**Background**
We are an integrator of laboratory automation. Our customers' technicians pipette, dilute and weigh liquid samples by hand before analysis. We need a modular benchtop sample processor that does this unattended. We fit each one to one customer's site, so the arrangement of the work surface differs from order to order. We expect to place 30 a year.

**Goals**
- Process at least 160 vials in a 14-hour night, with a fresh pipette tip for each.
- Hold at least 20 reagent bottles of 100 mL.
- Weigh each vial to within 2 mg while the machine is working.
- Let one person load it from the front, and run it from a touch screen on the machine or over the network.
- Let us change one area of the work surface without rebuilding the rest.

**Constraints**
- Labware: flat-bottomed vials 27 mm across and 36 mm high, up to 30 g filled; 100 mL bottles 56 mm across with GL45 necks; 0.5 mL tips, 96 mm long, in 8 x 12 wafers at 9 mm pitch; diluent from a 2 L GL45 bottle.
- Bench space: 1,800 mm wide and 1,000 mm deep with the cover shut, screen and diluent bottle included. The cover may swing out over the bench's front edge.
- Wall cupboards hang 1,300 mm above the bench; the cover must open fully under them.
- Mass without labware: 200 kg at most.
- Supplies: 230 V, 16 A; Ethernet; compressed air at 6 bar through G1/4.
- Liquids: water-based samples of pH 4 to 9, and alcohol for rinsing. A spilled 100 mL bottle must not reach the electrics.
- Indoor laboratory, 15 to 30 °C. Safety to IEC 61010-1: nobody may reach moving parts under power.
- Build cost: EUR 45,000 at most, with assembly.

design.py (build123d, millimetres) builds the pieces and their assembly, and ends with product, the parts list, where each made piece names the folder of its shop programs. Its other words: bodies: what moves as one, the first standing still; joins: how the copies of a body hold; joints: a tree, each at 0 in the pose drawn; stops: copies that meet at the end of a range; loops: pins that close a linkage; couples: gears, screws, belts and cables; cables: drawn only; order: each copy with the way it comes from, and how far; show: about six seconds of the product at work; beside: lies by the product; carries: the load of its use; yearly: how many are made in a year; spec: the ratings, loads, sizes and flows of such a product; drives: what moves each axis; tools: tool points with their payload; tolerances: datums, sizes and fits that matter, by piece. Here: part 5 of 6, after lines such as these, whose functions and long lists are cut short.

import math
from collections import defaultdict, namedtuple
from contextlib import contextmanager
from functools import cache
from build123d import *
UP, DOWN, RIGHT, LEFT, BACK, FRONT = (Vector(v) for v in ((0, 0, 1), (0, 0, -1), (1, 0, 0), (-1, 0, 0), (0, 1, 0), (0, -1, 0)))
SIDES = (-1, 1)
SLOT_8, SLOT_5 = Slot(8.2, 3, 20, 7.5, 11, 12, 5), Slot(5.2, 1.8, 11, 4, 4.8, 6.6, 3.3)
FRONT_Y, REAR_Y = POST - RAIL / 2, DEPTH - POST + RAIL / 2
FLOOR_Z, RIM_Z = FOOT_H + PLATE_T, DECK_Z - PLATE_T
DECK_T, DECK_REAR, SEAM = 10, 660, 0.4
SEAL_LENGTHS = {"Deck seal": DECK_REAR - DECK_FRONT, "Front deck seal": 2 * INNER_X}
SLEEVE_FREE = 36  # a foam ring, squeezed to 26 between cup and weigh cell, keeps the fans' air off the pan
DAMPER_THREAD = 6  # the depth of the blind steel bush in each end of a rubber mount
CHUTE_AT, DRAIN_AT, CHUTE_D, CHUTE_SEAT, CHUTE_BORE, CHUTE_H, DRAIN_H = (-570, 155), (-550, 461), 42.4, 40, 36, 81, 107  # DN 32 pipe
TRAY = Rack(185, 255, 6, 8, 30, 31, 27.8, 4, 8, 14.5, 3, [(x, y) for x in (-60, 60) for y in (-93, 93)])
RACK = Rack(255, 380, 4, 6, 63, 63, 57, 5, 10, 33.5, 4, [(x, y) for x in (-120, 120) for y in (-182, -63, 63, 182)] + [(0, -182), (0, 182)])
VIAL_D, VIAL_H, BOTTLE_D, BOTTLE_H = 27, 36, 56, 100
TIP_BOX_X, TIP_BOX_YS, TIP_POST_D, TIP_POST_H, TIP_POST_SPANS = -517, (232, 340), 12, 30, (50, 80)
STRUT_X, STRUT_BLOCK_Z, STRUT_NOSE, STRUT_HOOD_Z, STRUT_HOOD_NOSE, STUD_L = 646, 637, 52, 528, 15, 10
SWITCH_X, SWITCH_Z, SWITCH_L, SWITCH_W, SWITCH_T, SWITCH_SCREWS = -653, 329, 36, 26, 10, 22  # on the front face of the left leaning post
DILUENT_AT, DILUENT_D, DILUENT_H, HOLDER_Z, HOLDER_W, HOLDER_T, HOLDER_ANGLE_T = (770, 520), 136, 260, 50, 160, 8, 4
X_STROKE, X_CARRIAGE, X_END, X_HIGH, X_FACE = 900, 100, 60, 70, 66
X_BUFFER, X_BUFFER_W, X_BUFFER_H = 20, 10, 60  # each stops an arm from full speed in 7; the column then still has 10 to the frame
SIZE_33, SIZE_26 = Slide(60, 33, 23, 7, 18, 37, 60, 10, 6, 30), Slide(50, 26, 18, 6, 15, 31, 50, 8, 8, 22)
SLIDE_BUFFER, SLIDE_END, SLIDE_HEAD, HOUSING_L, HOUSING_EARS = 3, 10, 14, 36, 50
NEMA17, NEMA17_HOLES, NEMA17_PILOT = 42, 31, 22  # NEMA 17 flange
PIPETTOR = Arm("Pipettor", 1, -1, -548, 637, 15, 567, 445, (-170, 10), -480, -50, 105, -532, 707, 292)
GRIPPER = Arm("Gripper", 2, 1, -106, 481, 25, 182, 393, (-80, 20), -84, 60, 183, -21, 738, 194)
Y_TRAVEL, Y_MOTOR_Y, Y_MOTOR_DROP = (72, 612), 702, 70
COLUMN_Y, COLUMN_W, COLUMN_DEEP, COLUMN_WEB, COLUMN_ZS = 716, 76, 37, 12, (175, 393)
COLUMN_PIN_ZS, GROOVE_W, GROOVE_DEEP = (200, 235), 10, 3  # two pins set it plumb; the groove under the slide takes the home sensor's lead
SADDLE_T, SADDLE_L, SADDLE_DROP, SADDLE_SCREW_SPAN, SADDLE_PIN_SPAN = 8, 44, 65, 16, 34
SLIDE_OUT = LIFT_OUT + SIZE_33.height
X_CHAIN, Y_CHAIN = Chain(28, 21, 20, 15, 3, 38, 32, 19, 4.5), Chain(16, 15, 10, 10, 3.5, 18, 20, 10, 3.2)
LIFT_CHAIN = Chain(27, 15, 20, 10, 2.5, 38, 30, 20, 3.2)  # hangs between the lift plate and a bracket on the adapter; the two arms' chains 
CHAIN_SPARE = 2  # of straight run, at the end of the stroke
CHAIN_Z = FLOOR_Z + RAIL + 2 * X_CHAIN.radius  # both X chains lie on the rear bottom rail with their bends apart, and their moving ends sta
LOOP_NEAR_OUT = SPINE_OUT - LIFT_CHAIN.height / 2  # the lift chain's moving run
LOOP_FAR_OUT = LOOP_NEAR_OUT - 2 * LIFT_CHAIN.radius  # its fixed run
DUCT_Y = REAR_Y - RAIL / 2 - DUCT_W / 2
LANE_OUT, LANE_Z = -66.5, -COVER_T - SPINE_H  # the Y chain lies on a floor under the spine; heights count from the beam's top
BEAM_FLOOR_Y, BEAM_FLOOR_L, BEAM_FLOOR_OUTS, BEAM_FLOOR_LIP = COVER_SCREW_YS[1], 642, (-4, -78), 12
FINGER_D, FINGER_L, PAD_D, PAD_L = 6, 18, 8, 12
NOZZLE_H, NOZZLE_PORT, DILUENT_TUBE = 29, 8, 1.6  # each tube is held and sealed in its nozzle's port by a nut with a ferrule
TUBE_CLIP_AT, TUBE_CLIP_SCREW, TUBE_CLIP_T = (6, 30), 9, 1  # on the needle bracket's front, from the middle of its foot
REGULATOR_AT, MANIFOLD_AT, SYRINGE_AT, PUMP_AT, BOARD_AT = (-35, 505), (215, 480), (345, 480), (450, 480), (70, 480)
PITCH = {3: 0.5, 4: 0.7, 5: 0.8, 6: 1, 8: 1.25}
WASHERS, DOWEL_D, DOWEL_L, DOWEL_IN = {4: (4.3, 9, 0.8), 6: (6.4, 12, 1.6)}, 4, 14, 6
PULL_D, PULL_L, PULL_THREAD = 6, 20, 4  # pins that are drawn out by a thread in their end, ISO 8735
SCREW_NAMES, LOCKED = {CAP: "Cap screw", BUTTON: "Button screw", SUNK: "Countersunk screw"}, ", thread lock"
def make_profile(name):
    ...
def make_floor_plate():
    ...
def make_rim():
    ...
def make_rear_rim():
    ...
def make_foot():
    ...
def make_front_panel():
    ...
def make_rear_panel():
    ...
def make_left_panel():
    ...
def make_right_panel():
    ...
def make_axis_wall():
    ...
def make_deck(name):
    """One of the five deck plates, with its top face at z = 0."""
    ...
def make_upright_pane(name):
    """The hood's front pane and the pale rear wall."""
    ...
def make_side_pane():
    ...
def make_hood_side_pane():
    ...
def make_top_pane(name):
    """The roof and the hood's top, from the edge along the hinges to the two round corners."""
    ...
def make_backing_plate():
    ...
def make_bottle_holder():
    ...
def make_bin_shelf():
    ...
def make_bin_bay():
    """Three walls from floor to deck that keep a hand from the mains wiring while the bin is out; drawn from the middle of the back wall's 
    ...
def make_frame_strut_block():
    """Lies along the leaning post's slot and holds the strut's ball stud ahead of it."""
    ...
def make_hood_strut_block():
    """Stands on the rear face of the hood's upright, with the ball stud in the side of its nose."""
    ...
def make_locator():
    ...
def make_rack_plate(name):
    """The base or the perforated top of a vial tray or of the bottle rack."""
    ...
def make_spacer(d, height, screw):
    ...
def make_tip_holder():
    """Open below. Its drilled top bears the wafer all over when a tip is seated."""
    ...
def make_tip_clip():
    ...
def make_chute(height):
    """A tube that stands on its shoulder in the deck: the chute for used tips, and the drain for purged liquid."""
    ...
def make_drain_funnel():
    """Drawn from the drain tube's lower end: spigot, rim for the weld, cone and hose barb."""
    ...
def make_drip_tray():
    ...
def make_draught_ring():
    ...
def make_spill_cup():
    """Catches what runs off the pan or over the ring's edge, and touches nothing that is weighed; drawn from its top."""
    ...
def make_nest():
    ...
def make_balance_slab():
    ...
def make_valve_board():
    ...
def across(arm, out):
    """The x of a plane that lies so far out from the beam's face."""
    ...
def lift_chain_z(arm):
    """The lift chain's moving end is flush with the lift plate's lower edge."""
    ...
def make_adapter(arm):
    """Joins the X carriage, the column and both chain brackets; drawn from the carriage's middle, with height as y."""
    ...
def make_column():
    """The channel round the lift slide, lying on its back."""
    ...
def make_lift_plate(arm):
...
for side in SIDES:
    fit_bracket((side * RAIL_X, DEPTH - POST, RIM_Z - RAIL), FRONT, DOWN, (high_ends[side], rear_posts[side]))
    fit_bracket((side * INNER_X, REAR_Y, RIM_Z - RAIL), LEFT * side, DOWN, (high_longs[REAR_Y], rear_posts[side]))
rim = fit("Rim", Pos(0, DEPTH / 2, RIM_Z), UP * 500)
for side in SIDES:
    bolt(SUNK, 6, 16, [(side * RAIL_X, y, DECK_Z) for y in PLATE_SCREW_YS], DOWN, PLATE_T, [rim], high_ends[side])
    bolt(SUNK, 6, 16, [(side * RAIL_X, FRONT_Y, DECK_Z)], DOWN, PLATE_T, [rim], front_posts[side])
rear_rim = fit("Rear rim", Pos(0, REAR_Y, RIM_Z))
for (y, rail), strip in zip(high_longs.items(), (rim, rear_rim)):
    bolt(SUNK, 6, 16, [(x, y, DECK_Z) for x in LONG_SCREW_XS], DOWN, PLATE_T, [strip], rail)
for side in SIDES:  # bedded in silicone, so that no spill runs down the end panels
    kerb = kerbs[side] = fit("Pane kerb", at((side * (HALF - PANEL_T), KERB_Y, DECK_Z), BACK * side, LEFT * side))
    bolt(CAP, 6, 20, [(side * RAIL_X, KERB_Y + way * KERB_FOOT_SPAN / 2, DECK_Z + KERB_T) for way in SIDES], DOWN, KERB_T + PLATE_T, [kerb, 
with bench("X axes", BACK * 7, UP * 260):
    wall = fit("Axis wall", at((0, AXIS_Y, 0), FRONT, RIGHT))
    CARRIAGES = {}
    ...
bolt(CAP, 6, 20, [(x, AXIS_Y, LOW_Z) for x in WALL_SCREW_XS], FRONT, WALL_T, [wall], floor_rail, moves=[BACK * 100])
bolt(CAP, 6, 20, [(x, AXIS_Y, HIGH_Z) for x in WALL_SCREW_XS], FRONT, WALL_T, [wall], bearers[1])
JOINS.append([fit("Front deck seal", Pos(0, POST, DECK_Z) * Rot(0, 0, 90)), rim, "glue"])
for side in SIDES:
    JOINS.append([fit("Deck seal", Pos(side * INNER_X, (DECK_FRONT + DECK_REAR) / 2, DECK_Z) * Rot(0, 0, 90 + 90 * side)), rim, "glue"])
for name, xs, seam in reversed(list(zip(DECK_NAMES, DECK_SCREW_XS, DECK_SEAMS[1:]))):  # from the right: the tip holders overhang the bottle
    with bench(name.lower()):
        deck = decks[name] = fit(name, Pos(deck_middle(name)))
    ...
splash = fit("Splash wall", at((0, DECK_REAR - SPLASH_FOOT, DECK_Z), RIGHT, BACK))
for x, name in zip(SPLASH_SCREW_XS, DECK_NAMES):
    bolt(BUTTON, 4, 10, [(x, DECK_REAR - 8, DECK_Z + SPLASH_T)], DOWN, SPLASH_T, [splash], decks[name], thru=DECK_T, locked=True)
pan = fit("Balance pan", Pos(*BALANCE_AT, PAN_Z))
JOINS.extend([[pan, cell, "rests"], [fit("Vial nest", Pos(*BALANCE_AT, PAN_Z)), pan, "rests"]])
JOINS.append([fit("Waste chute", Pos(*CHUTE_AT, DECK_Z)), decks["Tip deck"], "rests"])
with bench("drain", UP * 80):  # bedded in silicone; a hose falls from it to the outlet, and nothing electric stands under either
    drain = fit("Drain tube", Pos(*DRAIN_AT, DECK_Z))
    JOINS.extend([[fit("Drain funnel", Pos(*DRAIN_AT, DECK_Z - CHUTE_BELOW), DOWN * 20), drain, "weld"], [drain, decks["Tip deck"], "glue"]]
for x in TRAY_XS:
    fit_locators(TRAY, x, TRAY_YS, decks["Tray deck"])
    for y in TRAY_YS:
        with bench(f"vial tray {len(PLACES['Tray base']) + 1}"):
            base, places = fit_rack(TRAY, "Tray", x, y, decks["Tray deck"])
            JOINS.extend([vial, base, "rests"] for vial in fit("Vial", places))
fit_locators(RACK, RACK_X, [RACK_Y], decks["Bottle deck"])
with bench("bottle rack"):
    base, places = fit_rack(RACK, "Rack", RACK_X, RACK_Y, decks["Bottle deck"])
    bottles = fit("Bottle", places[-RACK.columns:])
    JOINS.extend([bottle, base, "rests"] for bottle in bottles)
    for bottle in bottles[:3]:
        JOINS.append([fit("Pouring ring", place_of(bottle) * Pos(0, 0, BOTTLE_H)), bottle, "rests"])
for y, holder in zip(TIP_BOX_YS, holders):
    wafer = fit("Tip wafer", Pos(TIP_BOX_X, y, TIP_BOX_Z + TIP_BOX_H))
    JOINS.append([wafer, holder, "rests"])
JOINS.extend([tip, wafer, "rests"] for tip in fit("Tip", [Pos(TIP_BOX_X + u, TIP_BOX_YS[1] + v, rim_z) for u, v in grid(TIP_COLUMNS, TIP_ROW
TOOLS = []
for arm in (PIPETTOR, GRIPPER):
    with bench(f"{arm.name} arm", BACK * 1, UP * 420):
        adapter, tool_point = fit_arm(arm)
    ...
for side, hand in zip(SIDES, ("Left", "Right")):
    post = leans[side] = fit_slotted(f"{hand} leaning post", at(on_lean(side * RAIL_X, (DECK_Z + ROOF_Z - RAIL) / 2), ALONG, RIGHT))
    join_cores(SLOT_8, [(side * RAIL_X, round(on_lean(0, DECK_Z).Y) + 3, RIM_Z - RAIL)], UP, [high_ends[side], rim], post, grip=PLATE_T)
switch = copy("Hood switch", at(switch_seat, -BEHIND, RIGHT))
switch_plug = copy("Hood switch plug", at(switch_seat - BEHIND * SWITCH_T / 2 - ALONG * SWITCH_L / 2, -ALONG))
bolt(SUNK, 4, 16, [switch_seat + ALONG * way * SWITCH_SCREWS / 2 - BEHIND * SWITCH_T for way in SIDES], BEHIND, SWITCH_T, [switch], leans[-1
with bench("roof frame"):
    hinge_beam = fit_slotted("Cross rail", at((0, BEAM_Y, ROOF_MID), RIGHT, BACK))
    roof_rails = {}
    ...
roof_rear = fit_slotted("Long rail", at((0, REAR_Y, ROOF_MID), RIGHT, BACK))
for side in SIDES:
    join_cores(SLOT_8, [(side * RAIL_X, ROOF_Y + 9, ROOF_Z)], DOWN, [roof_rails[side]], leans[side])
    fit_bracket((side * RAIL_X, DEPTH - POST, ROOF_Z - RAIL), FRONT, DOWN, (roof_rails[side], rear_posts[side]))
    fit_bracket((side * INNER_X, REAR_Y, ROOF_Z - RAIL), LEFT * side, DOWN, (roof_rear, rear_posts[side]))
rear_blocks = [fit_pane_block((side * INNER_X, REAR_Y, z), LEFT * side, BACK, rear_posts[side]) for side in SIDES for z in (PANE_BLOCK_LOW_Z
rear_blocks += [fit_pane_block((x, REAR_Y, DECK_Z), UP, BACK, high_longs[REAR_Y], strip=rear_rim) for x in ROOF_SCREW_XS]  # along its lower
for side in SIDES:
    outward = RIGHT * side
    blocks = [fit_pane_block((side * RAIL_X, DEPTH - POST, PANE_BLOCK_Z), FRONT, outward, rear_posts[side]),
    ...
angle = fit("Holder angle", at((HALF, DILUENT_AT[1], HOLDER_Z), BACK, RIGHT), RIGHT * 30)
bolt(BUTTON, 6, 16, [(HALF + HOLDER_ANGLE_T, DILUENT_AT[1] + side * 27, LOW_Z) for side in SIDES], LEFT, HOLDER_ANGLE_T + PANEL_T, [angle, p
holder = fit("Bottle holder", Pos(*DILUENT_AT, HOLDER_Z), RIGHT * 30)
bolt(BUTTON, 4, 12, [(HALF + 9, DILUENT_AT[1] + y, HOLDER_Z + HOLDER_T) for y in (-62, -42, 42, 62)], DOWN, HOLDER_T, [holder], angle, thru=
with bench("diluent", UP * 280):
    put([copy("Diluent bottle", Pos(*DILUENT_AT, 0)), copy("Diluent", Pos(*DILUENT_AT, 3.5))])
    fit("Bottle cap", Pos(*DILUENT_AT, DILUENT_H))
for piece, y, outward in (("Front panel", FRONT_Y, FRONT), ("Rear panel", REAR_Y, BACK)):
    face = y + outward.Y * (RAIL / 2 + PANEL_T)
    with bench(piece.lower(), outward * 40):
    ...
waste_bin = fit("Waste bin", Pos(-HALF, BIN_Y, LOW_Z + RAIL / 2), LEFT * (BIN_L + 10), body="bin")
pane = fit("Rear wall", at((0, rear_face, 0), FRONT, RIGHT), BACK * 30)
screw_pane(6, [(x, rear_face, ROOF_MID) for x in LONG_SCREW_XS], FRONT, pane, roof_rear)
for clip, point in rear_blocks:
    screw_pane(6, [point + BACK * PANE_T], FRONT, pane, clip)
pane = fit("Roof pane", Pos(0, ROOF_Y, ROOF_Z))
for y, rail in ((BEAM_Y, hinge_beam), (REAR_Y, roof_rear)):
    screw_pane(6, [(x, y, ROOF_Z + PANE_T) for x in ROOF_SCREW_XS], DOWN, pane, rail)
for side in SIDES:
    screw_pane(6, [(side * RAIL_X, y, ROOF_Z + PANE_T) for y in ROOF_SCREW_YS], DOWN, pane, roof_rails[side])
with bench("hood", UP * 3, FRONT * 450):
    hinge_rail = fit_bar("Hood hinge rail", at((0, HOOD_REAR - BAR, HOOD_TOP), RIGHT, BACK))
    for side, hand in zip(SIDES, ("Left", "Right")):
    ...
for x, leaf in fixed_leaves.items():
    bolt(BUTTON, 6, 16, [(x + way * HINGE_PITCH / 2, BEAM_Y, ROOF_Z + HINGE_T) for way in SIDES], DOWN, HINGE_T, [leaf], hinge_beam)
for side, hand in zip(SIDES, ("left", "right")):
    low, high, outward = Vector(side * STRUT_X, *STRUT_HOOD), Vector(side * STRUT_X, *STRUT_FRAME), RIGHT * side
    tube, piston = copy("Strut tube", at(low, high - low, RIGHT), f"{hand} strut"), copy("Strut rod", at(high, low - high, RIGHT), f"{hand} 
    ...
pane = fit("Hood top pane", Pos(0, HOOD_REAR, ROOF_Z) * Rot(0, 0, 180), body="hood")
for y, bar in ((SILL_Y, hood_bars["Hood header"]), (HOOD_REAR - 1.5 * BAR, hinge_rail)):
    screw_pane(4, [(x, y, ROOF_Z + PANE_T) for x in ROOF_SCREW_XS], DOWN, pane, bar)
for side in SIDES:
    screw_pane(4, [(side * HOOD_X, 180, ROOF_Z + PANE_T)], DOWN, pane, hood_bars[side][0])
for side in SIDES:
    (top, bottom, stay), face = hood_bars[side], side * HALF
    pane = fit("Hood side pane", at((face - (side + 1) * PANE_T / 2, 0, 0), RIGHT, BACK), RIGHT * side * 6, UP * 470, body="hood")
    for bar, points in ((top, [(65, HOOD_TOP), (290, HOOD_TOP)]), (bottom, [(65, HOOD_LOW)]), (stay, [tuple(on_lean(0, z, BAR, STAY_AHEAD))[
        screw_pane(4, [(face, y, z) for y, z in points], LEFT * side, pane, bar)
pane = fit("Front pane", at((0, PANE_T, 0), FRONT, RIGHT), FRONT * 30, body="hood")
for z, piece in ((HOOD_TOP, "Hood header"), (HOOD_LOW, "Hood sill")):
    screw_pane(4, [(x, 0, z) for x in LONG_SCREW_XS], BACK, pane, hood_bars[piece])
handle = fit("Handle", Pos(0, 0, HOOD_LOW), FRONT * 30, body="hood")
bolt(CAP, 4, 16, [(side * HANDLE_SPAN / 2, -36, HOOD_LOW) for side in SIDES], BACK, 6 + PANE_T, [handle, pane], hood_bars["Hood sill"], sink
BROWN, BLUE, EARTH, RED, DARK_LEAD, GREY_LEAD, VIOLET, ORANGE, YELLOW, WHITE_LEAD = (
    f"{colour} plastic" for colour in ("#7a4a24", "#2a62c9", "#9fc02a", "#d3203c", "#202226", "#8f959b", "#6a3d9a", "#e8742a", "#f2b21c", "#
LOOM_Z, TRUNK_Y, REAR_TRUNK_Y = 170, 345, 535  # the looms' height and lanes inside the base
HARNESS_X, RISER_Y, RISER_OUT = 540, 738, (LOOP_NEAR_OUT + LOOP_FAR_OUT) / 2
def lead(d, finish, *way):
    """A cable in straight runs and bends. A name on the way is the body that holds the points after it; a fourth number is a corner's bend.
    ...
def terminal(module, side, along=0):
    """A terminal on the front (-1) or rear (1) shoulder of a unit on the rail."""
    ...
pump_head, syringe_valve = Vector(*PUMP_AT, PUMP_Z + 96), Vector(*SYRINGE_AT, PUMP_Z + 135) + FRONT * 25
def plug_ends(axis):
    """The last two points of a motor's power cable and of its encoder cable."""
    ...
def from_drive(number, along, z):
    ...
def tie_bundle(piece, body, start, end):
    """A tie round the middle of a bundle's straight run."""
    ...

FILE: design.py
def wire_arm(arm, tubes):
    """Two motors, two home sensors and the tool's tubes: along the duct, then through the X chain, the lift chain and the Y chain."""
    carriage, beam, head = (f"{arm.name} {part}" for part in ("carriage", "beam", "head"))
    x, y, fixed, z_name, y_name, first = arm.chain_x, REAR_Y, chain_end_x(arm), f"Z{arm.number}", f"Y{arm.number}", 3 * arm.number - 1
    lane_x, riser_x, near_x, far_x = (across(arm, out) for out in (LANE_OUT, RISER_OUT, LOOP_NEAR_OUT, LOOP_FAR_OUT))
    lifted = dict(zip((1, 2, 3, 5, 6, 7, 8), (4.5, 3, *[tube[0] for tube in tubes])))  # the places in the bundle that go on to the beam, and their diameters

    def strand(k, points, chain=X_CHAIN):
        """The points of one of the nine places in the bundle."""
        row, column = divmod(k, 3)
        shift = Vector(row - 1, column - 1, (row + column) % 3 - 1) * chain.strand
        return [p if isinstance(p, str) else (*(Vector(*p[:3]) + shift), *p[3:]) for p in points]

    def y_bend(low):
        apex = (arm.tool_y + Y_TRAVEL[0]) / 2 - Y_CHAIN.end / 2 - CHAIN_SPARE - Y_CHAIN.radius
        return [(lane_x, apex, low, Y_CHAIN.radius), (lane_x, apex, low + 2 * Y_CHAIN.radius, Y_CHAIN.radius), head]

    def lift_bend(lane):
        apex = arm.loop_z - LIFT_CHAIN.end / 2 - CHAIN_SPARE - arm.lift[1] / 2 - LIFT_CHAIN.radius
        return [(far_x, lane, apex, LIFT_CHAIN.radius), (near_x, lane, apex, LIFT_CHAIN.radius), beam]

    z, ends = CHAIN_Z + X_CHAIN.height / 2, arm.side * X_CHAIN.end / 2
    low, apex = z - 2 * X_CHAIN.radius, (x + fixed) / 2 + ends + arm.side * (X_STROKE / 4 + CHAIN_SPARE + X_CHAIN.radius)
    x_bend = [(apex, y, low, X_CHAIN.radius), (apex, y, z, X_CHAIN.radius), carriage]
    lead(X_CHAIN.height, BLACK_PLASTIC, (fixed + ends, y, low), *x_bend, (x + ends, y, z))
    lead(LIFT_CHAIN.height, BLACK_PLASTIC, carriage, (far_x, arm.loop_y, arm.loop_z - LIFT_CHAIN.end / 2), *lift_bend(arm.loop_y), (near_x, arm.loop_y, lift_chain_z(arm) - LIFT_CHAIN.end / 2))
    lane = arm.top + LANE_Z + Y_CHAIN.height / 2
    lead(Y_CHAIN.height, BLACK_PLASTIC, beam, (lane_x, BEAM_FLOOR_Y - Y_CHAIN.end / 2, lane), *y_bend(lane), (lane_x, arm.tool_y - Y_CHAIN.end / 2, lane + 2 * Y_CHAIN.radius))

    harness_z, drop_y, duct_z, turn_x = 87 + 21 * arm.number, 590 + 25 * arm.number, FLOOR_Z - 4.5 + 16 * arm.number, x - ends - arm.side * 15
    crest, over_end = arm.loop_z + LIFT_CHAIN.end / 2 + 19, lift_chain_z(arm) + LIFT_CHAIN.end / 2 + 14
    if arm is PIPETTOR:
        out_of_duct = [(fixed + 125, DUCT_Y, duct_z), (fixed + 85, DUCT_Y, low), (fixed + 65, DUCT_Y, low), (fixed + 40, y, low)]
        leave = [(turn_x, y, z), (turn_x, RISER_Y, z), (turn_x, RISER_Y, 215), (far_x - 10, RISER_Y + 4, 275), (far_x - 10, RISER_Y + 4, crest)]
        climb = [(near_x + 20, RISER_Y, 425), (near_x + 38, RISER_Y, 480), (lane_x, RISER_Y, 545)]
        tie_bundle("Bundle tie", beam, *climb[:2])
    else:
        out_of_duct = [(fixed - 30, DUCT_Y, duct_z), (fixed - 55, DUCT_Y, low), (fixed - 80, DUCT_Y, low), (fixed - 80, y, low)]
        leave = [(riser_x + 45, y, z), (riser_x + 8, y - 5, 172), (riser_x, RISER_Y, 190), (riser_x, RISER_Y, crest)]
        climb = [(near_x - 14, RISER_Y + 2, 368), (near_x - 38, RISER_Y + 2, 388), (lane_x, RISER_Y, 405)]
    to_carriage = [(HARNESS_X, REAR_TRUNK_Y, harness_z), (HARNESS_X, drop_y, harness_z), (HARNESS_X, drop_y, duct_z), (HARNESS_X, DUCT_Y, duct_z), *out_of_duct, *x_bend]
    to_bundle = [(HARNESS_X, 420, 145), *to_carriage]

    def rise(k, tied=3):
        """From the X chain to the beam. In the lift chain the strands lie side by side, and are tied in both its ends."""
        before = sum(d for place, d in lifted.items() if place < k) + lifted[k] / 2
        lane = arm.loop_y + (before / sum(lifted.values()) - 0.5) * LIFT_CHAIN.room_w
        return [*strand(k, leave, LIFT_CHAIN), (far_x, lane, crest, 19), *lift_bend(lane), (near_x, lane, over_end), *strand(k, climb[:tied], LIFT_CHAIN)]

    power, encoder = plug_ends(z_name)
    on_plugs, branch = Plane(PLUGS[z_name]).from_local_coords, [(turn_x, y, z), (turn_x, RISER_Y, z)]
    lead(4.5, DARK_LEAD, *from_drive(first, -6, 145), *strand(4, to_bundle + branch), *[(turn_x, RISER_Y, power[0].Z)] * (arm is PIPETTOR), *power)
    beside = encoder[0] + (40, 0, 0) if arm is PIPETTOR else encoder[0] + (14, 0, 30)
    lead(3, GREY_LEAD, *from_drive(first, 4, 145), *strand(0, to_bundle), *strand(3, branch), (beside.X, RISER_Y - 7, beside.Z + 15), beside, *encoder)
    tail, groove_x, flange_z = SENSORS[z_name] + DOWN * 2, across(arm, SLIDE_OUT + GROOVE_DEEP / 2), on_plugs((0, 0, MOTORS["Z motor"].length)).Z
    behind = (across(arm, SLIDE_OUT - 3), COLUMN_Y + NEMA17 / 2 + 4)  # the lift's home sensor: down the column's groove, and behind the motor to its plug
    lead(2, GREY_LEAD, carriage, tail, (groove_x, COLUMN_Y, tail.Z, 6), (groove_x, COLUMN_Y, flange_z + 33), (behind[0], COLUMN_Y + 4, flange_z + 22), (*behind, flange_z + 14), (*behind, flange_z - 35),
         *[on_plugs(point) for point in ((8, 24, 55), (28, 14, 30), (21, 0, 17))])
    power, encoder = plug_ends(y_name)
    lead(4.5, GREY_LEAD, *from_drive(first + 1, -6, 145), *strand(1, to_bundle), *rise(1, 2), (power[0].X, RISER_Y, power[0].Z), *power)
    over = [(across(arm, -62), RISER_Y, 525), (across(arm, -76), 715, 540), (across(arm, -74), 680, 540), encoder[0] + UP * 35] if arm is PIPETTOR else [encoder[0] + (0, 8, 35)]
    lead(3, GREY_LEAD, *from_drive(first + 1, 4, 145), *strand(2, to_bundle), *rise(2, 2 if arm is PIPETTOR else 1), *over, *encoder)
    ceiling = (across(arm, -47), arm.top - 5)
    lead(2, GREY_LEAD, beam, SENSORS[y_name], (ceiling[0], SENSORS[y_name].Y, ceiling[1]), (ceiling[0], 660, ceiling[1]),
         (across(arm, -76), 716, arm.top - 30), (across(arm, -73), 716, encoder[1].Z + 25), (PLUGS[y_name] * Pos(21, 0, 17)).position)
    lane = arm.top + LANE_Z + Y_CHAIN.floor + Y_CHAIN.room_h / 2
    drop = (across(arm, -49), arm.tool_y + 30)
    in_beam = [(lane_x, RISER_Y, lane), *y_bend(lane), (lane_x, drop[1] - 2, lane + 2 * Y_CHAIN.radius), (*drop, arm.top - 38), (*drop, arm.top - SADDLE_DROP - 4)]
    for k, (d, finish, source, ending) in zip((3, 5, 6, 7, 8), tubes):
        lead(d, finish, *source, *strand(k, to_carriage), *rise(k), *strand(k, in_beam, Y_CHAIN), *ending)


def from_valve(k, z):
    x = MANIFOLD_AT[0] + 17 * (k - 1.5)
    return [(x, MANIFOLD_AT[1] + 35, 36), (x, REAR_TRUNK_Y, 36), (x, REAR_TRUNK_Y, z)]


def into(port, outward, reach=22):
    return [PORTS[port] + outward * reach, PORTS[port]]


# The pipette's line is full of system liquid up to the cone: only the air in the tip parts it from the sample
# Its bow beside the beam rides with the head, and at the top of the lift passes 6 under the light's screws
BOW_X, BOW_YS, BOW_TOP = -580, (PIPETTOR.tool_y - 34, PIPETTOR.tool_y + 58), 650
syringe_port, before_head, port_z = syringe_valve + RIGHT * 8, PIPETTOR.tool_y - 55, PORTS["pipette"].Z
wire_arm(PIPETTOR, [(3.2, RED, from_valve(0, 108), [(-492, 635, 566), (-474, 635, 558), (-478, 585, 549), (-492, 534, 556), *into("ejector", RIGHT, 24)]),
                    (3.2, "clear", [syringe_port, syringe_port + UP * 22, (HARNESS_X, 455, syringe_port.Z + 22)],
                     [(-488, 575, 568), (-488, before_head, 568), (BOW_X, before_head, 568), *[(BOW_X, y, BOW_TOP, 45) for y in BOW_YS], (BOW_X - 16, BOW_YS[1], port_z), *into("pipette", BACK, 42)])])
sockets = [place_of(f"Ferrule nut-{k}").position for k in (1, 2)]
sensor, in_clip = place_of("Gripper body-1").position + (-30, 10, -14), place_of("Tube clip-1").position + FRONT * (TUBE_CLIP_T + DILUENT_TUBE / 2)


DILUENT_RUN = (Vector(-166, 150, 410), Vector(-80, 121, 412), Vector(in_clip.X, in_clip.Y, 430))  # the two tubes are tied together in the middle of each stretch


def to_nozzle(side, socket):
    """Along the carrier, up through the clip, and in a bow down to the floor of the nozzle's port."""
    run = [point + Vector(shift) * side for point, shift in zip(DILUENT_RUN, ((2, 1, 0), (0, 1, 0), (-DILUENT_TUBE / 2, 0, 0)))]
    tied, top = [(*(start + end) / 2, 0) for start, end in zip(run, run[1:])], socket.Z + 33 + 3 * side
    return [(run[0].X, 200, 412), run[0], tied[0], run[1], tied[1], run[2], (run[2].X, run[2].Y, top, 18), (socket.X, socket.Y, top, 18), socket]


jaw_input = terminal("Controller", 1, 46)
wire_arm(GRIPPER, [(3.2, RED, from_valve(1, 129), [(-171, 195, 402), (-160, 182, 398), *into("jaws", LEFT, 45)]),
                   (3.2, WHITE_LEAD, from_valve(2, 129), [(-175, 195, 408), (-171, 150, 402), *into("drip guard", LEFT, 45)]),
                   (2, DARK_LEAD, [jaw_input, jaw_input + UP * 80, (HARNESS_X, 420, 150)], [(-160, 206, 400), sensor + LEFT * 40, sensor]),
                   *[(DILUENT_TUBE, "clear", [pump_head + (-8, 8 * side, 0), pump_head + (-8, 8 * side, 20)], to_nozzle(side, socket)) for side, socket in zip(SIDES, sockets)]])
for run in zip(DILUENT_RUN, DILUENT_RUN[1:]):
    tie_bundle("Tube tie", "Gripper head", *run)


def bought(name, finish, grams, material=None, **more):
    return {"bought": name, "finish": finish, "grams": grams, **({"material": material} if material else {}), **more}


def thread(male, d, pitch, start, end):
    return [{"male": male, "d": d, "pitch": pitch, "from": [0, 0, start], "to": [0, 0, end]}]


STEEL, WHITE, PALE, DARK, RUBBER, LIQUID = "steel", "white plastic", "#d9dbdc plastic", "#3b3f44 plastic", "black rubber", "#d4f000 plastic"
X_AXIS = "toothed belt axis size 70, stroke 900, 5M belt 15 wide, 18-tooth pulleys, two profile rails size 12 with four long blocks"
LIFT = "ball screw slide size 33, U-rail with block, screw 10 x 6"
Y_SLIDE = "ball screw slide size 26, stroke 540, screw 8 x 8, with mitre gearbox 1:1"
MOTOR_NAMES = {"X motor": ("stepper motor NEMA 23, 1.4 N m, 48 V 5 A, shaft 6.35 x 12 with flat, with encoder", 800, 280), "Y motor": ("stepper motor NEMA 17, 0.5 N m, 48 V 1.8 A, shaft with flat, with encoder", 330, 110),
               "Z motor": ("stepper motor NEMA 17, 0.5 N m, 48 V 1.8 A, shaft with flat, with encoder and 24 V holding brake 0.4 N m", 470, 110)}
STRUT, HINGE, TABLET = "gas strut 15/6, 220 N, with ball studs; the left one with a sprung locking sleeve that holds 500 N", "stainless hinge 56 x 72", "tablet 9.7 inch, 5 V 10 W, with cradle and ball mount"
EJECTOR, GRIPPER_UNIT = "compact cylinder, bore 12, stroke 10, single acting, 6 bar", "parallel gripper actuator with rack and pinion, two pistons of bore 12, 6 bar, closed by springs with 30 N a jaw, with jaw sensor"
GUARD_UNIT, SYRINGE = "guided mini cylinder, bore 6, stroke 18, single acting, 6 bar", "syringe drive 1.25 mL with linear stepper motor 24 V 20 W, encoder, pressure sensor and three-port valve"
SAFETY_SENSOR = "coded safety sensor, two channels, 24 V, with its plug"
DILUENT = "2 L laboratory bottle GL45 with 1.5 L of diluent"

BOUGHT = {
    **{piece: {"bought": f"{standard} M{size}x{length}", "finish": "stainless steel"} for piece, (standard, size, length) in SCREWS.items()},
    **{piece: bought(f"T-slot nut, slot {piece[5]}, M{piece[-1]}", "zinc steel", 9 if piece[5] == "8" else 2, STEEL,
                     threads=thread(False, int(piece[-1]), PITCH[int(piece[-1])], 0, NUTS[SLOT_8 if piece[5] == "8" else SLOT_5][2])) for piece in PLACES if piece.startswith("Slot ")},
    "Frame bracket": bought("die-cast angle bracket 28 x 28, slot 8", SILVER, 22, "aluminium"),
    "Hood bracket": bought("die-cast angle bracket 36 x 36 x 18, slot 5", SILVER, 15, "aluminium"),
    "Pane block": bought("panel fixing block, slot 8", BLACK_PLASTIC, 16, "PA6-GF30"),
    "X axis profile": bought(X_AXIS, SILVER, 4750, "aluminium"), "X guide rail": bought(X_AXIS, STEEL, 680, STEEL), "X guide carriage": bought(X_AXIS, STEEL, 550, STEEL),
    "X toothed belt": bought(X_AXIS, BLACK_PLASTIC, 130), "X drive pulley": bought(X_AXIS, STEEL, 90, STEEL), "X idler pulley": bought(X_AXIS, STEEL, 85, STEEL),
    "X pulley bearing": bought(X_AXIS, STEEL, 19, STEEL), "X buffer": bought(X_AXIS, RUBBER, 14, "rubber"),
    **{piece: bought(f"inductive home sensor M{SENSOR_D} x {SENSOR_PITCH}, {proud + wall + SENSOR_TAIL:.0f} long, range 2.5, 24 V", "stainless steel", 2,
                     threads=thread(True, SENSOR_D, SENSOR_PITCH, -proud, wall)) for piece, (wall, proud) in SENSOR_FITS.items()},
    "X coupling": bought("jaw coupling 25 x 22, bores 6.35 and 10", SILVER, 24, "aluminium"),
    "Slide coupling": bought("jaw coupling 20 x 24, bores 5 and 6", SILVER, 17, "aluminium"),
    "Coupling housing": bought("coupling housing for NEMA 17", SILVER, 45, "aluminium"),
    "Square coupling housing": bought("square coupling housing for NEMA 17", SILVER, 105, "aluminium"),
    **{f"Set screw M{size}x{SET_SCREW_L}{LOCKED}": {"bought": f"ISO4026 M{size}x{SET_SCREW_L}"} for size in (3, 4)},
    **{f"Washer M{size}": {"bought": f"ISO7089 M{size}", "finish": "stainless steel"} for size in WASHERS},
    "Dowel": {"bought": f"ISO2338 {DOWEL_D}x{DOWEL_L}"}, "Diamond pin": bought(f"diamond locating pin {DOWEL_D} x {DOWEL_L}", STEEL, 1, STEEL),
    **{piece: bought(f"{kind} {PULL_D} x {PULL_L} with M{PULL_THREAD} extraction thread", STEEL, 4, STEEL, threads=thread(False, PULL_THREAD, PITCH[PULL_THREAD], PULL_L, PULL_L - 2 * PULL_THREAD))
       for piece, kind in (("Pull dowel", "pull dowel pin"), ("Pull diamond pin", "diamond locating pin"))},
    "Bundle tie": bought("cable tie 2.5 x 100, black", BLACK_PLASTIC, 0.3, "PA6"), "Tube tie": bought("cable tie 2.5 x 100, white", WHITE, 0.3, "PA6"),
    "Cable tie": bought("cable tie 4.8 x 200", BLACK_PLASTIC, 1, "PA6"), "Boot tie": bought("cable tie 4.8 x 300", BLACK_PLASTIC, 2, "PA6"),
    "Wiring duct": bought("self-adhesive wiring duct 16 x 40, 390 long", "#8f959b plastic", 60, "PVC"),
    "Earth lug": bought("toothed earth terminal lug M4", "brass", 1, "brass"), "Earth stud": {"bought": "STUD M4x10", "finish": GREY}, "Earth nut": {"bought": "ISO10511 M4"},
    "Main earth stud": {"bought": "STUD M4x12"},
    "Cone seal": {"bought": "ORING 4.5x1.5", "material": "rubber FKM"}, "Tip seal": {"bought": "ORING 3.5x1", "material": "rubber FKM"}, "Sleeve clip": {"bought": "DIN6799 8"},
    **{piece: bought(f"self-adhesive closed-cell foam tape 10 x 3, {length:g} long", "#9a9ea3 rubber", round(length / 200), "foam") for piece, length in SEAL_LENGTHS.items()},
    "Reader glass": bought("toughened glass 40 x 80 x 4", "clear", 31, "glass"), "Leak sensor": bought("optical leak sensor 24 V", DARK, 20),
    "Draught sleeve": bought(f"soft foam ring 40 x 80 x {SLEEVE_FREE}", "#9a9ea3 rubber", 6, "foam"), "Deck grommet": bought("rubber grommet for a 9 mm hole in 10 mm plate", RUBBER, 1, "rubber"),
    **{piece: bought(f"end link with strain relief, for an energy chain {chain.room_w} x {chain.room_h} inside, R{chain.radius}", BLACK_PLASTIC, grams, "PA6-GF30")
       for piece, chain, grams in (("X chain end", X_CHAIN, 10), ("Lift chain end", LIFT_CHAIN, 7), ("Y chain end", Y_CHAIN, 3))},
    "Bay grommet": bought("rubber grommet for a 9 mm hole in 1.5 mm sheet", RUBBER, 0.4, "rubber"), "Inlet boot": bought("insulating boot for a C20 inlet module", RUBBER, 18, "rubber"),
    "Balance pan": bought("weighing pan 64 with skirt", "stainless steel", 45), "Hose barb": bought("hose barb M8 for a 7 mm hose", WHITE, 2, "PP", threads=thread(True, 8, 1.25, 0, -10)),
    "USB supply": bought("rail USB hub with charger, 24 V to 5 V 15 W", PALE, 90),
    **{f"{motor}{part}": bought(name, finish, grams) for motor, (name, case, rotor) in MOTOR_NAMES.items()
       for part, finish, grams in (("", "#dfe1e3 paint", case), (" rotor", STEEL, rotor), (" plugs", BLACK_PLASTIC, 25))},
    "Pipettor lift rail": bought(LIFT, "blackened steel", 1500, STEEL), "Gripper lift rail": bought(LIFT, "blackened steel", 1070, STEEL),
    "Pipettor lift ball screw": bought(LIFT, STEEL, 160, STEEL), "Gripper lift ball screw": bought(LIFT, STEEL, 115, STEEL), "Lift block": bought(LIFT, STEEL, 350, STEEL),
    "Y slide rail": bought(Y_SLIDE, "blackened steel", 2140, STEEL), "Y slide ball screw": bought(Y_SLIDE, STEEL, 250, STEEL), "Y slide block": bought(Y_SLIDE, STEEL, 190, STEEL),
    "Mitre gearbox": bought(Y_SLIDE, SILVER, 130, "aluminium"), "Mitre pinion": bought(Y_SLIDE, STEEL, 20, STEEL),
    **{f"{family} {part}": bought(unit, finish, grams, material) for family, unit in (("Lift", LIFT), ("Y slide", Y_SLIDE)) for part, finish, grams, material in
       (("bearing pair", STEEL, 16, STEEL), ("floating bearing", STEEL, 3, STEEL), ("buffer", RUBBER, 1, "rubber"))},
    "Ejector cylinder": bought(EJECTOR, SILVER, 35, "aluminium"), "Ejector piston": bought(EJECTOR, STEEL, 7, STEEL),
    "Gripper body": bought(GRIPPER_UNIT, SILVER, 95, "aluminium"), "Base jaw": bought(GRIPPER_UNIT, STEEL, 15, STEEL), "Jaw pinion": bought(GRIPPER_UNIT, STEEL, 1, STEEL),
    "Guard cylinder": bought(GUARD_UNIT, SILVER, 25, "aluminium"), "Guard table": bought(GUARD_UNIT, SILVER, 8, "aluminium"),
    "Air fitting": bought("push-in fitting M5 for 3.2 tube", "chrome", 3, "brass", threads=thread(True, 5, 0.8, 0, -4)),
    "Liquid fitting": bought("compression fitting M5 for 3.2 PTFE tube", "stainless steel", 3, "stainless steel", threads=thread(True, 5, 0.8, 0, -4)),
    "Diluent needle": bought("dispensing nozzle with check valve, M6", "stainless steel", 20, "stainless steel", threads=thread(True, 6, 1, 0, -8) + thread(False, 6, 1, NOZZLE_H, NOZZLE_H - NOZZLE_PORT)),
    "Ferrule nut": bought("flangeless nut M6 with ferrule, for 1.6 PTFE tube", "stainless steel", 2, "stainless steel", threads=thread(True, 6, 1, NOZZLE_PORT + 1, 2)),
    "Tube clip": bought("screw-on clip for two 1.6 tubes", WHITE, 0.2, "PA6"),
    "Finger pad": bought("silicone sleeve 5.5 x 8 x 12", "#c9ccd0 rubber", 0.3, "silicone"),
    "Strut lock": bought(STRUT, "zinc steel", 120, STEEL),
    "Strut tube": bought(STRUT, BLACK, 130, STEEL), "Strut rod": bought(STRUT, "chrome", 50, STEEL), "Ball stud": bought(STRUT, "zinc steel", 8, STEEL, threads=thread(True, 6, 1, STUD_L, STUD_L + 7)),
    "Hood hinge leaf": bought(HINGE, "stainless steel", 75, "stainless steel"), "Fixed hinge leaf": bought(HINGE, "stainless steel", 85, "stainless steel"),
    "Handle": bought("angled bow handle 150", BLACK_PLASTIC, 75, "PA6-GF30"), "Hood bumper": bought("self-adhesive rubber pad 14 x 2", RUBBER, 0.4, "rubber"),
    "Hood switch": bought(SAFETY_SENSOR, "#f2b21c plastic", 35), "Hood switch plug": bought(SAFETY_SENSOR, BLACK_PLASTIC, 3),
    "Switch actuator": bought("coded magnet for a safety sensor", "#f2b21c plastic", 30),
    "Light strip": bought("LED light bar 24 V 12 W", WHITE, 260), "Code reader": bought("matrix code reader 24 V 4 W", PALE, 300), "RFID reader": bought("RFID reader 24 V 2 W", DARK, 220),
    "Mounting rail": bought("top-hat rail 35 x 7.5, 400 long", "zinc steel", 130, STEEL),
    "Breaker": bought("two-pole circuit breaker 230 V 16 A", PALE, 230), "Logic supply": bought("rail power supply 230 V to 24 V 10 A", SILVER, 750),
    "Motor supply": bought("rail power supply 230 V to 48 V 10 A", SILVER, 1300), "Contactor": bought("safety contactor 48 V 20 A, coil 24 V", DARK, 330),
    "Safety relay": bought("two-channel safety relay 24 V, with instant and 0.3 s delayed contacts, 6 A", "#f2b21c plastic", 200),
    "Terminal block": bought("terminal row with fuses and earth terminals", PALE, 180), "Switched terminals": bought("terminal row with fuses", PALE, 90),
    "Network switch": bought("five-port Ethernet switch 24 V 3 W", DARK, 200), "Controller": bought("compact controller 24 V 6 W with Ethernet and CAN", PALE, 270),
    "Stepper drive": bought("closed-loop stepper drive 48 V 5.7 A with CAN, current limit, quick stop on its enable input, and brake output", DARK, 320),
    "Filter regulator": bought("filter regulator with 24 V dump valve, G1/4, 6 bar", SILVER, 380), "Valve manifold": bought("manifold with four 3/2 valves, 24 V 1 W", SILVER, 480),
    "Syringe pump": bought(SYRINGE, SILVER, 950), "Syringe plunger": bought(SYRINGE, "stainless steel", 20, "stainless steel 316"), "Diluent pump": bought("metering pump 24 V 15 W, PTFE wetted, with a selector valve to two outlets", DARK, 600),
    "Damper": bought(f"rubber mount 30 x 25, M6 both ends, {DAMPER_THREAD} deep", RUBBER, 40, "rubber"), "Weigh cell": bought("weigh module 220 g x 0.1 mg, 24 V 3 W, with built-in check weight and a sprung pan over an overload stop", "stainless steel", 3150),
    "Waste bin": bought("polypropylene drawer bin 185 x 200 x 135", PALE, 270, "PP"),
    "Fan": bought("fan 120 x 25, 24 V 2 W", BLACK_PLASTIC, 150), "Fan guard": bought("fan guard 120", BLACK_PLASTIC, 30, "ABS"),
    "Stop button": bought("emergency stop button 22 mm, two contacts, 24 V", "#c8102e plastic", 60, threads=thread(True, 22, 1, 0, -20)),
    "Start button": bought("stainless push button 16 mm, 24 V", "stainless steel", 20, threads=thread(True, 16, 1, 0, -15)),
    "Network socket": bought("RJ45 panel socket 22 mm", DARK, 25, threads=thread(True, 22, 1, 0, -20)),
    "Air inlet": bought("bulkhead fitting M16 x 1 with G1/4 socket", "chrome", 35, "brass", threads=thread(True, 16, 1, 0, -20) + thread(False, 13.157, 1.337, 12, 1)),
    "Waste outlet": bought("bulkhead hose connector M16 x 1 for a 7 mm hose", WHITE, 7, "PP", threads=thread(True, 16, 1, 0, -20)),
    "Panel nut M22": bought("ring nut M22 x 1", DARK, 3, threads=thread(False, 22, 1, 0, 6)), "Panel nut M16": bought("ring nut M16 x 1", "chrome", 5, "brass", threads=thread(False, 16, 1, 0, 4)),
    "Mains inlet": bought("IEC C20 inlet 230 V 16 A with switch, fuse and filter", BLACK_PLASTIC, 220), "Grommet": bought("rubber grommet for a 9 mm hole", RUBBER, 0.5, "rubber"),
    "Tablet": bought(TABLET, WHITE, 400), "Tablet screen": bought(TABLET, "#86b4d4 plastic", 50),
    "Tablet cradle": bought(TABLET, BLACK_PLASTIC, 150, threads=thread(False, 8, 1.25, CRADLE_BACK, CRADLE_BACK + MOUNT_STUD + 1)),
    "Tablet mount": bought(TABLET, BLACK_PLASTIC, 260, threads=[{"male": True, "d": 8, "pitch": 1.25, "from": xyz(MOUNT_PAD), "to": xyz(MOUNT_PAD + MOUNT_WAY * MOUNT_STUD)}]),
    "Vial": bought("flat-bottom vial 27 x 36", "clear", 9, "glass", prop=True), "Sample": bought("liquid sample 8 mL", LIQUID, 8, prop=True),
    "Bottle": bought("laboratory bottle 100 mL GL45", "clear", 105, "glass", prop=True), "Pouring ring": bought("pouring ring GL45", "#1463c8 plastic", 3, "PP", prop=True),
    "Diluent bottle": bought(DILUENT, "clear", 900, "glass", prop=True, threads=thread(True, 41, 4, DILUENT_H, DILUENT_H - 15)),
    "Diluent": bought(DILUENT, LIQUID, 1500, prop=True), "Bottle cap": bought("tube cap GL45", "#1463c8 plastic", 18, "PP", prop=True, threads=thread(False, 41, 4, 0, -15)),
    "Tip wafer": bought("tip wafer 8 x 12", "#4cb83c plastic", 22, "PP", prop=True), "Tip": bought("long pipette tip 0.5 mL", WHITE, 0.7, "PP", prop=True),
}
for piece, entry in BOUGHT.items():
    if piece in THREADS:
        entry["threads"] = entry.get("threads", []) + THREADS[piece]


def over(arm, x, y):
    """The X and Y values that bring an arm's tool over a place on the deck."""
    tool = TOOLS[arm.number - 1]["at"]
    return {f"X{arm.number}": round(x - tool[0], 1), f"Y{arm.number}": round(y - tool[1], 1)}


BOTTLE_XY, VIAL_XY = xyz(place_of("Bottle-3").position)[:2], xyz(place_of("Vial-19").position)[:2]

if __name__ == "__main__":
    assembly = Compound(children=[
        *[place * make_floor_plate() for place in PLACES["Floor plate"]],  # Floor plate
        *[place * make_profile("Bottom end rail") for place in PLACES["Bottom end rail"]],  # Bottom end rail
        *[place * make_profile("Long rail") for place in PLACES["Long rail"]],  # Long rail
        *[place * make_profile("Cross rail") for place in PLACES["Cross rail"]],  # Cross rail
        *[place * make_profile("Front post") for place in PLACES["Front post"]],  # Front post
        *[place * make_profile("Rear post") for place in PLACES["Rear post"]],  # Rear post
        *[place * make_foot() for place in PLACES["Foot"]],  # Foot
        *[place * make_bin_shelf() for place in PLACES["Bin shelf"]],  # Bin shelf
        *[place * make_bin_bay() for place in PLACES["Bin bay"]],  # Bin bay
        *[place * make_spacer(TRAY.spacer_d, TRAY.spacer_h, TRAY.screw) for place in PLACES["Tray spacer"]],  # Tray spacer
        *[place * make_valve_board() for place in PLACES["Valve board"]],  # Valve board
        *[place * make_balance_slab() for place in PLACES["Balance slab"]],  # Balance slab
        *[place * make_profile("Front bearer") for place in PLACES["Front bearer"]],  # Front bearer
        *[place * make_profile("Left top rail") for place in PLACES["Left top rail"]],  # Left top rail
        *[place * make_profile("Right top rail") for place in PLACES["Right top rail"]],  # Right top rail
        *[place * make_profile("Rear bearer") for place in PLACES["Rear bearer"]],  # Rear bearer
        *[place * make_rim() for place in PLACES["Rim"]],  # Rim
        *[place * make_rear_rim() for place in PLACES["Rear rim"]],  # Rear rim
        *[place * make_profile("Pane kerb") for place in PLACES["Pane kerb"]],  # Pane kerb
        *[place * make_axis_wall() for place in PLACES["Axis wall"]],  # Axis wall
        *[place * make_deck("Tip deck") for place in PLACES["Tip deck"]],  # Tip deck
        *[place * make_deck("Bottle deck") for place in PLACES["Bottle deck"]],  # Bottle deck
        *[place * make_deck("Balance deck") for place in PLACES["Balance deck"]],  # Balance deck
        *[place * make_deck("Tray deck") for place in PLACES["Tray deck"]],  # Tray deck
        *[place * make_deck("End deck") for place in PLACES["End deck"]],  # End deck
        *[place * make_profile("Splash wall") for place in PLACES["Splash wall"]],  # Splash wall
        *[place * make_draught_ring() for place in PLACES["Draught ring"]],  # Draught ring
        *[place * make_spill_cup() for place in PLACES["Spill cup"]],  # Spill cup
        *[place * make_nest() for place in PLACES["Vial nest"]],  # Vial nest
        *[place * make_chute(CHUTE_H) for place in PLACES["Waste chute"]],  # Waste chute
        *[place * make_chute(DRAIN_H) for place in PLACES["Drain tube"]],  # Drain tube
        *[place * make_drain_funnel() for place in PLACES["Drain funnel"]],  # Drain funnel
        *[place * make_drip_tray() for place in PLACES["Drip tray"]],  # Drip tray
        *[place * make_profile("Bin runner") for place in PLACES["Bin runner"]],  # Bin runner
        *[place * make_locator() for place in PLACES["Locator"]],  # Locator
        *[place * make_rack_plate("Tray base") for place in PLACES["Tray base"]],  # Tray base
        *[place * make_rack_plate("Tray top") for place in PLACES["Tray top"]],  # Tray top
        *[place * make_rack_plate("Rack base") for place in PLACES["Rack base"]],  # Rack base
        *[place * make_spacer(RACK.spacer_d, RACK.spacer_h, RACK.screw) for place in PLACES["Rack spacer"]],  # Rack spacer
        *[place * make_rack_plate("Rack top") for place in PLACES["Rack top"]],  # Rack top
        *[place * make_spacer(TIP_POST_D, TIP_POST_H, 4) for place in PLACES["Tip post"]],  # Tip post
        *[place * make_tip_holder() for place in PLACES["Tip holder"]],  # Tip holder
        *[place * make_tip_clip() for place in PLACES["Tip clip"]],  # Tip clip
        *[place * make_column() for place in PLACES["Column"]],  # Column
        *[place * make_adapter(PIPETTOR) for place in PLACES["Pipettor adapter"]],  # Pipettor adapter
        *[place * make_lift_plate(PIPETTOR) for place in PLACES["Pipettor lift plate"]],  # Pipettor lift plate
        *[place * make_lift_chain_bracket(PIPETTOR) for place in PLACES["Pipettor lift chain bracket"]],  # Pipettor lift chain bracket
        *[place * make_spine() for place in PLACES["Spine"]],  # Spine
        *[place * make_saddle() for place in PLACES["Saddle"]],  # Saddle
        *[place * make_saddle_bracket() for place in PLACES["Saddle bracket"]],  # Saddle bracket
        *[place * make_beam_floor() for place in PLACES["Beam floor"]],  # Beam floor
        *[place * make_dosing_head() for place in PLACES["Dosing head"]],  # Dosing head
        *[place * make_tip_cone() for place in PLACES["Tip cone"]],  # Tip cone
        *[place * make_ejector_fork() for place in PLACES["Ejector fork"]],  # Ejector fork
        *[place * make_ejector_sleeve() for place in PLACES["Ejector sleeve"]],  # Ejector sleeve
        *[place * make_stop_block() for place in PLACES["Stop block"]],  # Stop block
        *[place * make_beam_cover(PIPETTOR) for place in PLACES["Pipettor beam cover"]],  # Pipettor beam cover
        *[place * make_chain_bracket() for place in PLACES["Chain bracket"]],  # Chain bracket
        *[place * make_adapter(GRIPPER) for place in PLACES["Gripper adapter"]],  # Gripper adapter
        *[place * make_lift_plate(GRIPPER) for place in PLACES["Gripper lift plate"]],  # Gripper lift plate
        *[place * make_lift_chain_bracket(GRIPPER) for place in PLACES["Gripper lift chain bracket"]],  # Gripper lift chain bracket
        *[place * make_gripper_carrier() for place in PLACES["Gripper carrier"]],  # Gripper carrier
        *[place * make_jaw() for place in PLACES["Jaw"]],  # Jaw
        *[place * make_finger() for place in PLACES["Finger"]],  # Finger
        *[place * make_needle_bracket() for place in PLACES["Needle bracket"]],  # Needle bracket
        *[place * make_drip_guard() for place in PLACES["Drip guard"]],  # Drip guard
        *[place * make_beam_cover(GRIPPER) for place in PLACES["Gripper beam cover"]],  # Gripper beam cover
        *[place * make_profile("Left leaning post") for place in PLACES["Left leaning post"]],  # Left leaning post
        *[place * make_profile("Right leaning post") for place in PLACES["Right leaning post"]],  # Right leaning post
        *[place * make_profile("Left roof rail") for place in PLACES["Left roof rail"]],  # Left roof rail
        *[place * make_profile("Right roof rail") for place in PLACES["Right roof rail"]],  # Right roof rail
        *[place * make_left_panel() for place in PLACES["Left panel"]],  # Left panel
        *[place * make_side_pane() for place in PLACES["Side pane"]],  # Side pane
        *[place * make_right_panel() for place in PLACES["Right panel"]],  # Right panel
        *[place * make_backing_plate() for place in PLACES["Backing plate"]],  # Backing plate
        *[place * make_profile("Holder angle") for place in PLACES["Holder angle"]],  # Holder angle
        *[place * make_bottle_holder() for place in PLACES["Bottle holder"]],  # Bottle holder
        *[place * make_front_panel() for place in PLACES["Front panel"]],  # Front panel
        *[place * make_rear_panel() for place in PLACES["Rear panel"]],  # Rear panel
        *[place * make_upright_pane("Rear wall") for place in PLACES["Rear wall"]],  # Rear wall
        *[place * make_top_pane("Roof pane") for place in PLACES["Roof pane"]],  # Roof pane
        *[place * make_profile("Hood hinge rail") for place in PLACES["Hood hinge rail"]],  # Hood hinge rail

        *[place * make_profile("Left hood top bar") for place in PLACES["Left hood top bar"]],  # Left hood top bar
        *[place * make_profile("Hood upright") for place in PLACES["Hood upright"]],  # Hood upright
        *[place * make_profile("Hood stay") for place in PLACES["Hood stay"]],  # Hood stay
        *[place * make_profile("Hood bottom bar") for place in PLACES["Hood bottom bar"]],  # Hood bottom bar
        *[place * make_profile("Hood post") for place in PLACES["Hood post"]],  # Hood post
        *[place * make_hood_strut_block() for place in PLACES["Hood strut block"]],  # Hood strut block
        *[place * make_profile("Right hood top bar") for place in PLACES["Right hood top bar"]],  # Right hood top bar
        *[place * make_profile("Hood header") for place in PLACES["Hood header"]],  # Hood header
        *[place * make_profile("Hood sill") for place in PLACES["Hood sill"]],  # Hood sill
        *[place * make_frame_strut_block() for place in PLACES["Frame strut block"]],  # Frame strut block
        *[place * make_top_pane("Hood top pane") for place in PLACES["Hood top pane"]],  # Hood top pane
        *[place * make_hood_side_pane() for place in PLACES["Hood side pane"]],  # Hood side pane
        *[place * make_upright_pane("Front pane") for place in PLACES["Front pane"]],  # Front pane
        *[place * make_din_rail() for place in PLACES["Mounting rail"]],  # Mounting rail
        *[place * make_module("Breaker") for place in PLACES["Breaker"]],  # Breaker
        *[place * make_module("Logic supply") for place in PLACES["Logic supply"]],  # Logic supply
        *[place * make_module("Motor supply") for place in PLACES["Motor supply"]],  # Motor supply
        *[place * make_module("Contactor") for place in PLACES["Contactor"]],  # Contactor
        *[place * make_module("Safety relay") for place in PLACES["Safety relay"]],  # Safety relay
        *[place * make_module("Switched terminals") for place in PLACES["Switched terminals"]],  # Switched terminals
        *[place * make_module("Terminal block") for place in PLACES["Terminal block"]],  # Terminal block
        *[place * make_module("Network switch") for place in PLACES["Network switch"]],  # Network switch
        *[place * make_module("Controller") for place in PLACES["Controller"]],  # Controller
        *[place * make_module("USB supply") for place in PLACES["USB supply"]],  # USB supply
        *[place * make_module("Stepper drive") for place in PLACES["Stepper drive"]],  # Stepper drive
        *[place * make_ring(4.3, 12, 1) for place in PLACES["Earth lug"]],  # Earth lug
        *[place * make_ring(0, 4, 12) for place in PLACES["Main earth stud"]],  # Main earth stud
        *[place * make_chain_end("X chain end", X_CHAIN) for place in PLACES["X chain end"]],  # X chain end
        *[place * make_chain_end("Lift chain end", LIFT_CHAIN) for place in PLACES["Lift chain end"]],  # Lift chain end
        *[place * make_chain_end("Y chain end", Y_CHAIN) for place in PLACES["Y chain end"]],  # Y chain end
        *[place * make_wiring_duct() for place in PLACES["Wiring duct"]],  # Wiring duct
        *[place * make_fitted_box("Leak sensor", 18, 36, 12) for place in PLACES["Leak sensor"]],  # Leak sensor
        *[place * make_regulator() for place in PLACES["Filter regulator"]],  # Filter regulator
        *[place * make_manifold() for place in PLACES["Valve manifold"]],  # Valve manifold
        *[place * make_diluent_pump() for place in PLACES["Diluent pump"]],  # Diluent pump
        *[place * make_syringe_pump() for place in PLACES["Syringe pump"]],  # Syringe pump
        *[place * make_plunger() for place in PLACES["Syringe plunger"]],  # Syringe plunger
        *[place * make_damper() for place in PLACES["Damper"]],  # Damper
        *[place * make_weigh_cell() for place in PLACES["Weigh cell"]],  # Weigh cell
        *[place * make_pan() for place in PLACES["Balance pan"]],  # Balance pan
        *[place * make_ring(40, 80, SLEEVE_FREE) for place in PLACES["Draught sleeve"]],  # Draught sleeve
        *[place * make_hose_barb() for place in PLACES["Hose barb"]],  # Hose barb
        *[place * make_angle_bracket("Frame bracket", 28, 28, 4) for place in PLACES["Frame bracket"]],  # Frame bracket
        *[place * make_x_profile() for place in PLACES["X axis profile"]],  # X axis profile
        *[place * make_x_belt() for place in PLACES["X toothed belt"]],  # X toothed belt
        *[place * make_x_carriage() for place in PLACES["X guide carriage"]],  # X guide carriage
        *[place * make_x_pulley(True) for place in PLACES["X drive pulley"]],  # X drive pulley
        *[place * make_x_pulley(False) for place in PLACES["X idler pulley"]],  # X idler pulley
        *[place * make_fitted_box("X buffer", X_BUFFER_H, X_BUFFER_W, X_BUFFER) for place in PLACES["X buffer"]],  # X buffer
        *[place * make_x_guide_rail() for place in PLACES["X guide rail"]],  # X guide rail
        *[place * make_ring(10, 26, 8) for place in PLACES["X pulley bearing"]],  # X pulley bearing
        *[place * make_home_sensor(*SENSOR_FITS["X home sensor"]) for place in PLACES["X home sensor"]],  # X home sensor
        *[place * make_motor("X motor") for place in PLACES["X motor"]],  # X motor
        *[place * make_rotor("X motor") for place in PLACES["X motor rotor"]],  # X motor rotor
        *[place * make_motor_plugs(ELBOWS["X"]) for place in PLACES["X motor plugs"]],  # X motor plugs
        *[place * make_coupling("X coupling") for place in PLACES["X coupling"]],  # X coupling
        *[place * make_set_screw(4) for place in PLACES["Set screw M4x6, thread lock"]],  # Set screw M4x6, thread lock
        *[place * make_deck_seal(SEAL_LENGTHS["Deck seal"]) for place in PLACES["Deck seal"]],  # Deck seal
        *[place * make_deck_seal(SEAL_LENGTHS["Front deck seal"]) for place in PLACES["Front deck seal"]],  # Front deck seal
        *[place * make_grommet(DECK_T) for place in PLACES["Deck grommet"]],  # Deck grommet
        *[place * make_fitted_box("Code reader", 60, 114, 45) for place in PLACES["Code reader"]],  # Code reader
        *[place * make_fitted_box("RFID reader", 56, 84, 50) for place in PLACES["RFID reader"]],  # RFID reader
        *[place * make_reader_glass() for place in PLACES["Reader glass"]],  # Reader glass
        *[place * make_vial() for place in PLACES["Vial"]],  # Vial
        *[place * make_bottle(BOTTLE_D, BOTTLE_H, 2.5) for place in PLACES["Bottle"]],  # Bottle
        *[place * make_pouring_ring() for place in PLACES["Pouring ring"]],  # Pouring ring
        *[place * make_tip_wafer() for place in PLACES["Tip wafer"]],  # Tip wafer
        *[place * make_tip() for place in PLACES["Tip"]],  # Tip
        *[place * make_ring(SIZE_33.screw + 2, SIZE_33.screw + 8, SLIDE_BUFFER) for place in PLACES["Lift buffer"]],  # Lift buffer
        *[place * make_ring(6, 19, 12) for place in PLACES["Lift bearing pair"]],  # Lift bearing pair
        *[place * make_ring(6, 13, 5) for place in PLACES["Lift floating bearing"]],  # Lift floating bearing
        *[place * make_slide_rail("Pipettor lift") for place in PLACES["Pipettor lift rail"]],  # Pipettor lift rail
        *[place * make_slide_block("Lift block", SIZE_33) for place in PLACES["Lift block"]],  # Lift block
        *[place * make_ball_screw("Pipettor lift") for place in PLACES["Pipettor lift ball screw"]],  # Pipettor lift ball screw
        *[place * make_home_sensor(*SENSOR_FITS["Slide home sensor"]) for place in PLACES["Slide home sensor"]],  # Slide home sensor
        *[place * make_motor("Z motor") for place in PLACES["Z motor"]],  # Z motor
        *[place * make_rotor("Z motor") for place in PLACES["Z motor rotor"]],  # Z motor rotor
        *[place * make_motor_plugs(ELBOWS["Z"]) for place in PLACES["Z motor plugs"]],  # Z motor plugs
        *[place * make_coupling("Slide coupling") for place in PLACES["Slide coupling"]],  # Slide coupling
        *[place * make_set_screw(3) for place in PLACES["Set screw M3x6, thread lock"]],  # Set screw M3x6, thread lock
        *[place * make_coupling_housing("Coupling housing", 5) for place in PLACES["Coupling housing"]],  # Coupling housing
        *[place * make_coupling_housing("Square coupling housing", HOUSING_L - 5) for place in PLACES["Square coupling housing"]],  # Square coupling housing
        *[place * make_ring(0, DOWEL_D, DOWEL_L) for place in PLACES["Dowel"]],  # Dowel
        *[place * make_diamond_pin() for place in PLACES["Diamond pin"]],  # Diamond pin
        *[place * make_pull_pin(False) for place in PLACES["Pull dowel"]],  # Pull dowel
        *[place * make_pull_pin(True) for place in PLACES["Pull diamond pin"]],  # Pull diamond pin
        *[place * make_ring(SIZE_26.screw + 2, SIZE_26.screw + 8, SLIDE_BUFFER) for place in PLACES["Y slide buffer"]],  # Y slide buffer
        *[place * make_ring(6, 19, 12) for place in PLACES["Y slide bearing pair"]],  # Y slide bearing pair
        *[place * make_ring(6, 13, 5) for place in PLACES["Y slide floating bearing"]],  # Y slide floating bearing
        *[place * make_slide_rail("Y slide") for place in PLACES["Y slide rail"]],  # Y slide rail
        *[place * make_slide_block("Y slide block", SIZE_26) for place in PLACES["Y slide block"]],  # Y slide block
        *[place * make_ball_screw("Y slide") for place in PLACES["Y slide ball screw"]],  # Y slide ball screw
        *[place * make_mitre_gearbox() for place in PLACES["Mitre gearbox"]],  # Mitre gearbox
        *[place * make_mitre_pinion() for place in PLACES["Mitre pinion"]],  # Mitre pinion
        *[place * make_motor("Y motor") for place in PLACES["Y motor"]],  # Y motor
        *[place * make_rotor("Y motor") for place in PLACES["Y motor rotor"]],  # Y motor rotor
        *[place * make_motor_plugs(ELBOWS["Y"]) for place in PLACES["Y motor plugs"]],  # Y motor plugs
        *[place * make_cable_tie(NEMA17, NEMA17, 2) for place in PLACES["Cable tie"]],  # Cable tie
        *[place * make_bundle_tie(13.5) for place in PLACES["Bundle tie"]],  # Bundle tie
        *[place * make_bundle_tie(4.4) for place in PLACES["Tube tie"]],  # Tube tie
        *[place * make_o_ring(4.5, 1.5) for place in PLACES["Cone seal"]],  # Cone seal
        *[place * make_o_ring(3.5, 1) for place in PLACES["Tip seal"]],  # Tip seal
        *[place * make_fitting() for place in PLACES["Liquid fitting"]],  # Liquid fitting
        *[place * make_fitting() for place in PLACES["Air fitting"]],  # Air fitting
        *[place * make_ejector_cylinder() for place in PLACES["Ejector cylinder"]],  # Ejector cylinder
        *[place * make_ejector_piston() for place in PLACES["Ejector piston"]],  # Ejector piston
        *[place * make_e_clip() for place in PLACES["Sleeve clip"]],  # Sleeve clip
        *[place * make_slide_rail("Gripper lift") for place in PLACES["Gripper lift rail"]],  # Gripper lift rail
        *[place * make_ball_screw("Gripper lift") for place in PLACES["Gripper lift ball screw"]],  # Gripper lift ball screw
        *[place * make_gripper_body() for place in PLACES["Gripper body"]],  # Gripper body
        *[place * make_base_jaw() for place in PLACES["Base jaw"]],  # Base jaw
        *[place * make_jaw_pinion() for place in PLACES["Jaw pinion"]],  # Jaw pinion
        *[place * make_ring(FINGER_D - 0.5, PAD_D, PAD_L) for place in PLACES["Finger pad"]],  # Finger pad
        *[place * make_needle_valve() for place in PLACES["Diluent needle"]],  # Diluent needle
        *[place * make_ferrule_nut() for place in PLACES["Ferrule nut"]],  # Ferrule nut
        *[place * make_tube_clip() for place in PLACES["Tube clip"]],  # Tube clip
        *[place * make_guard_cylinder() for place in PLACES["Guard cylinder"]],  # Guard cylinder
        *[place * make_guard_table() for place in PLACES["Guard table"]],  # Guard table
        *[place * make_ring(0, VIAL_D - 2.5, 17) for place in PLACES["Sample"]],  # Sample
        *[place * make_fitted_box("Hood switch", SWITCH_W, SWITCH_L, SWITCH_T) for place in PLACES["Hood switch"]],  # Hood switch
        *[place * make_switch_plug() for place in PLACES["Hood switch plug"]],  # Hood switch plug
        *[place * make_light_strip() for place in PLACES["Light strip"]],  # Light strip
        *[place * make_pane_block() for place in PLACES["Pane block"]],  # Pane block
        *[place * make_ring(0, 4, 10) for place in PLACES["Earth stud"]],  # Earth stud
        *[place * make_lock_nut() for place in PLACES["Earth nut"]],  # Earth nut
        *[place * make_panel_part("Stop button") for place in PLACES["Stop button"]],  # Stop button
        *[place * make_ring(22, 29, 6) for place in PLACES["Panel nut M22"]],  # Panel nut M22
        *[place * make_panel_part("Network socket") for place in PLACES["Network socket"]],  # Network socket
        *[place * make_panel_part("Air inlet") for place in PLACES["Air inlet"]],  # Air inlet
        *[place * make_panel_part("Waste outlet") for place in PLACES["Waste outlet"]],  # Waste outlet
        *[place * make_ring(16, 22, 4) for place in PLACES["Panel nut M16"]],  # Panel nut M16
        *[place * make_mains_inlet() for place in PLACES["Mains inlet"]],  # Mains inlet
        *[place * make_inlet_boot() for place in PLACES["Inlet boot"]],  # Inlet boot
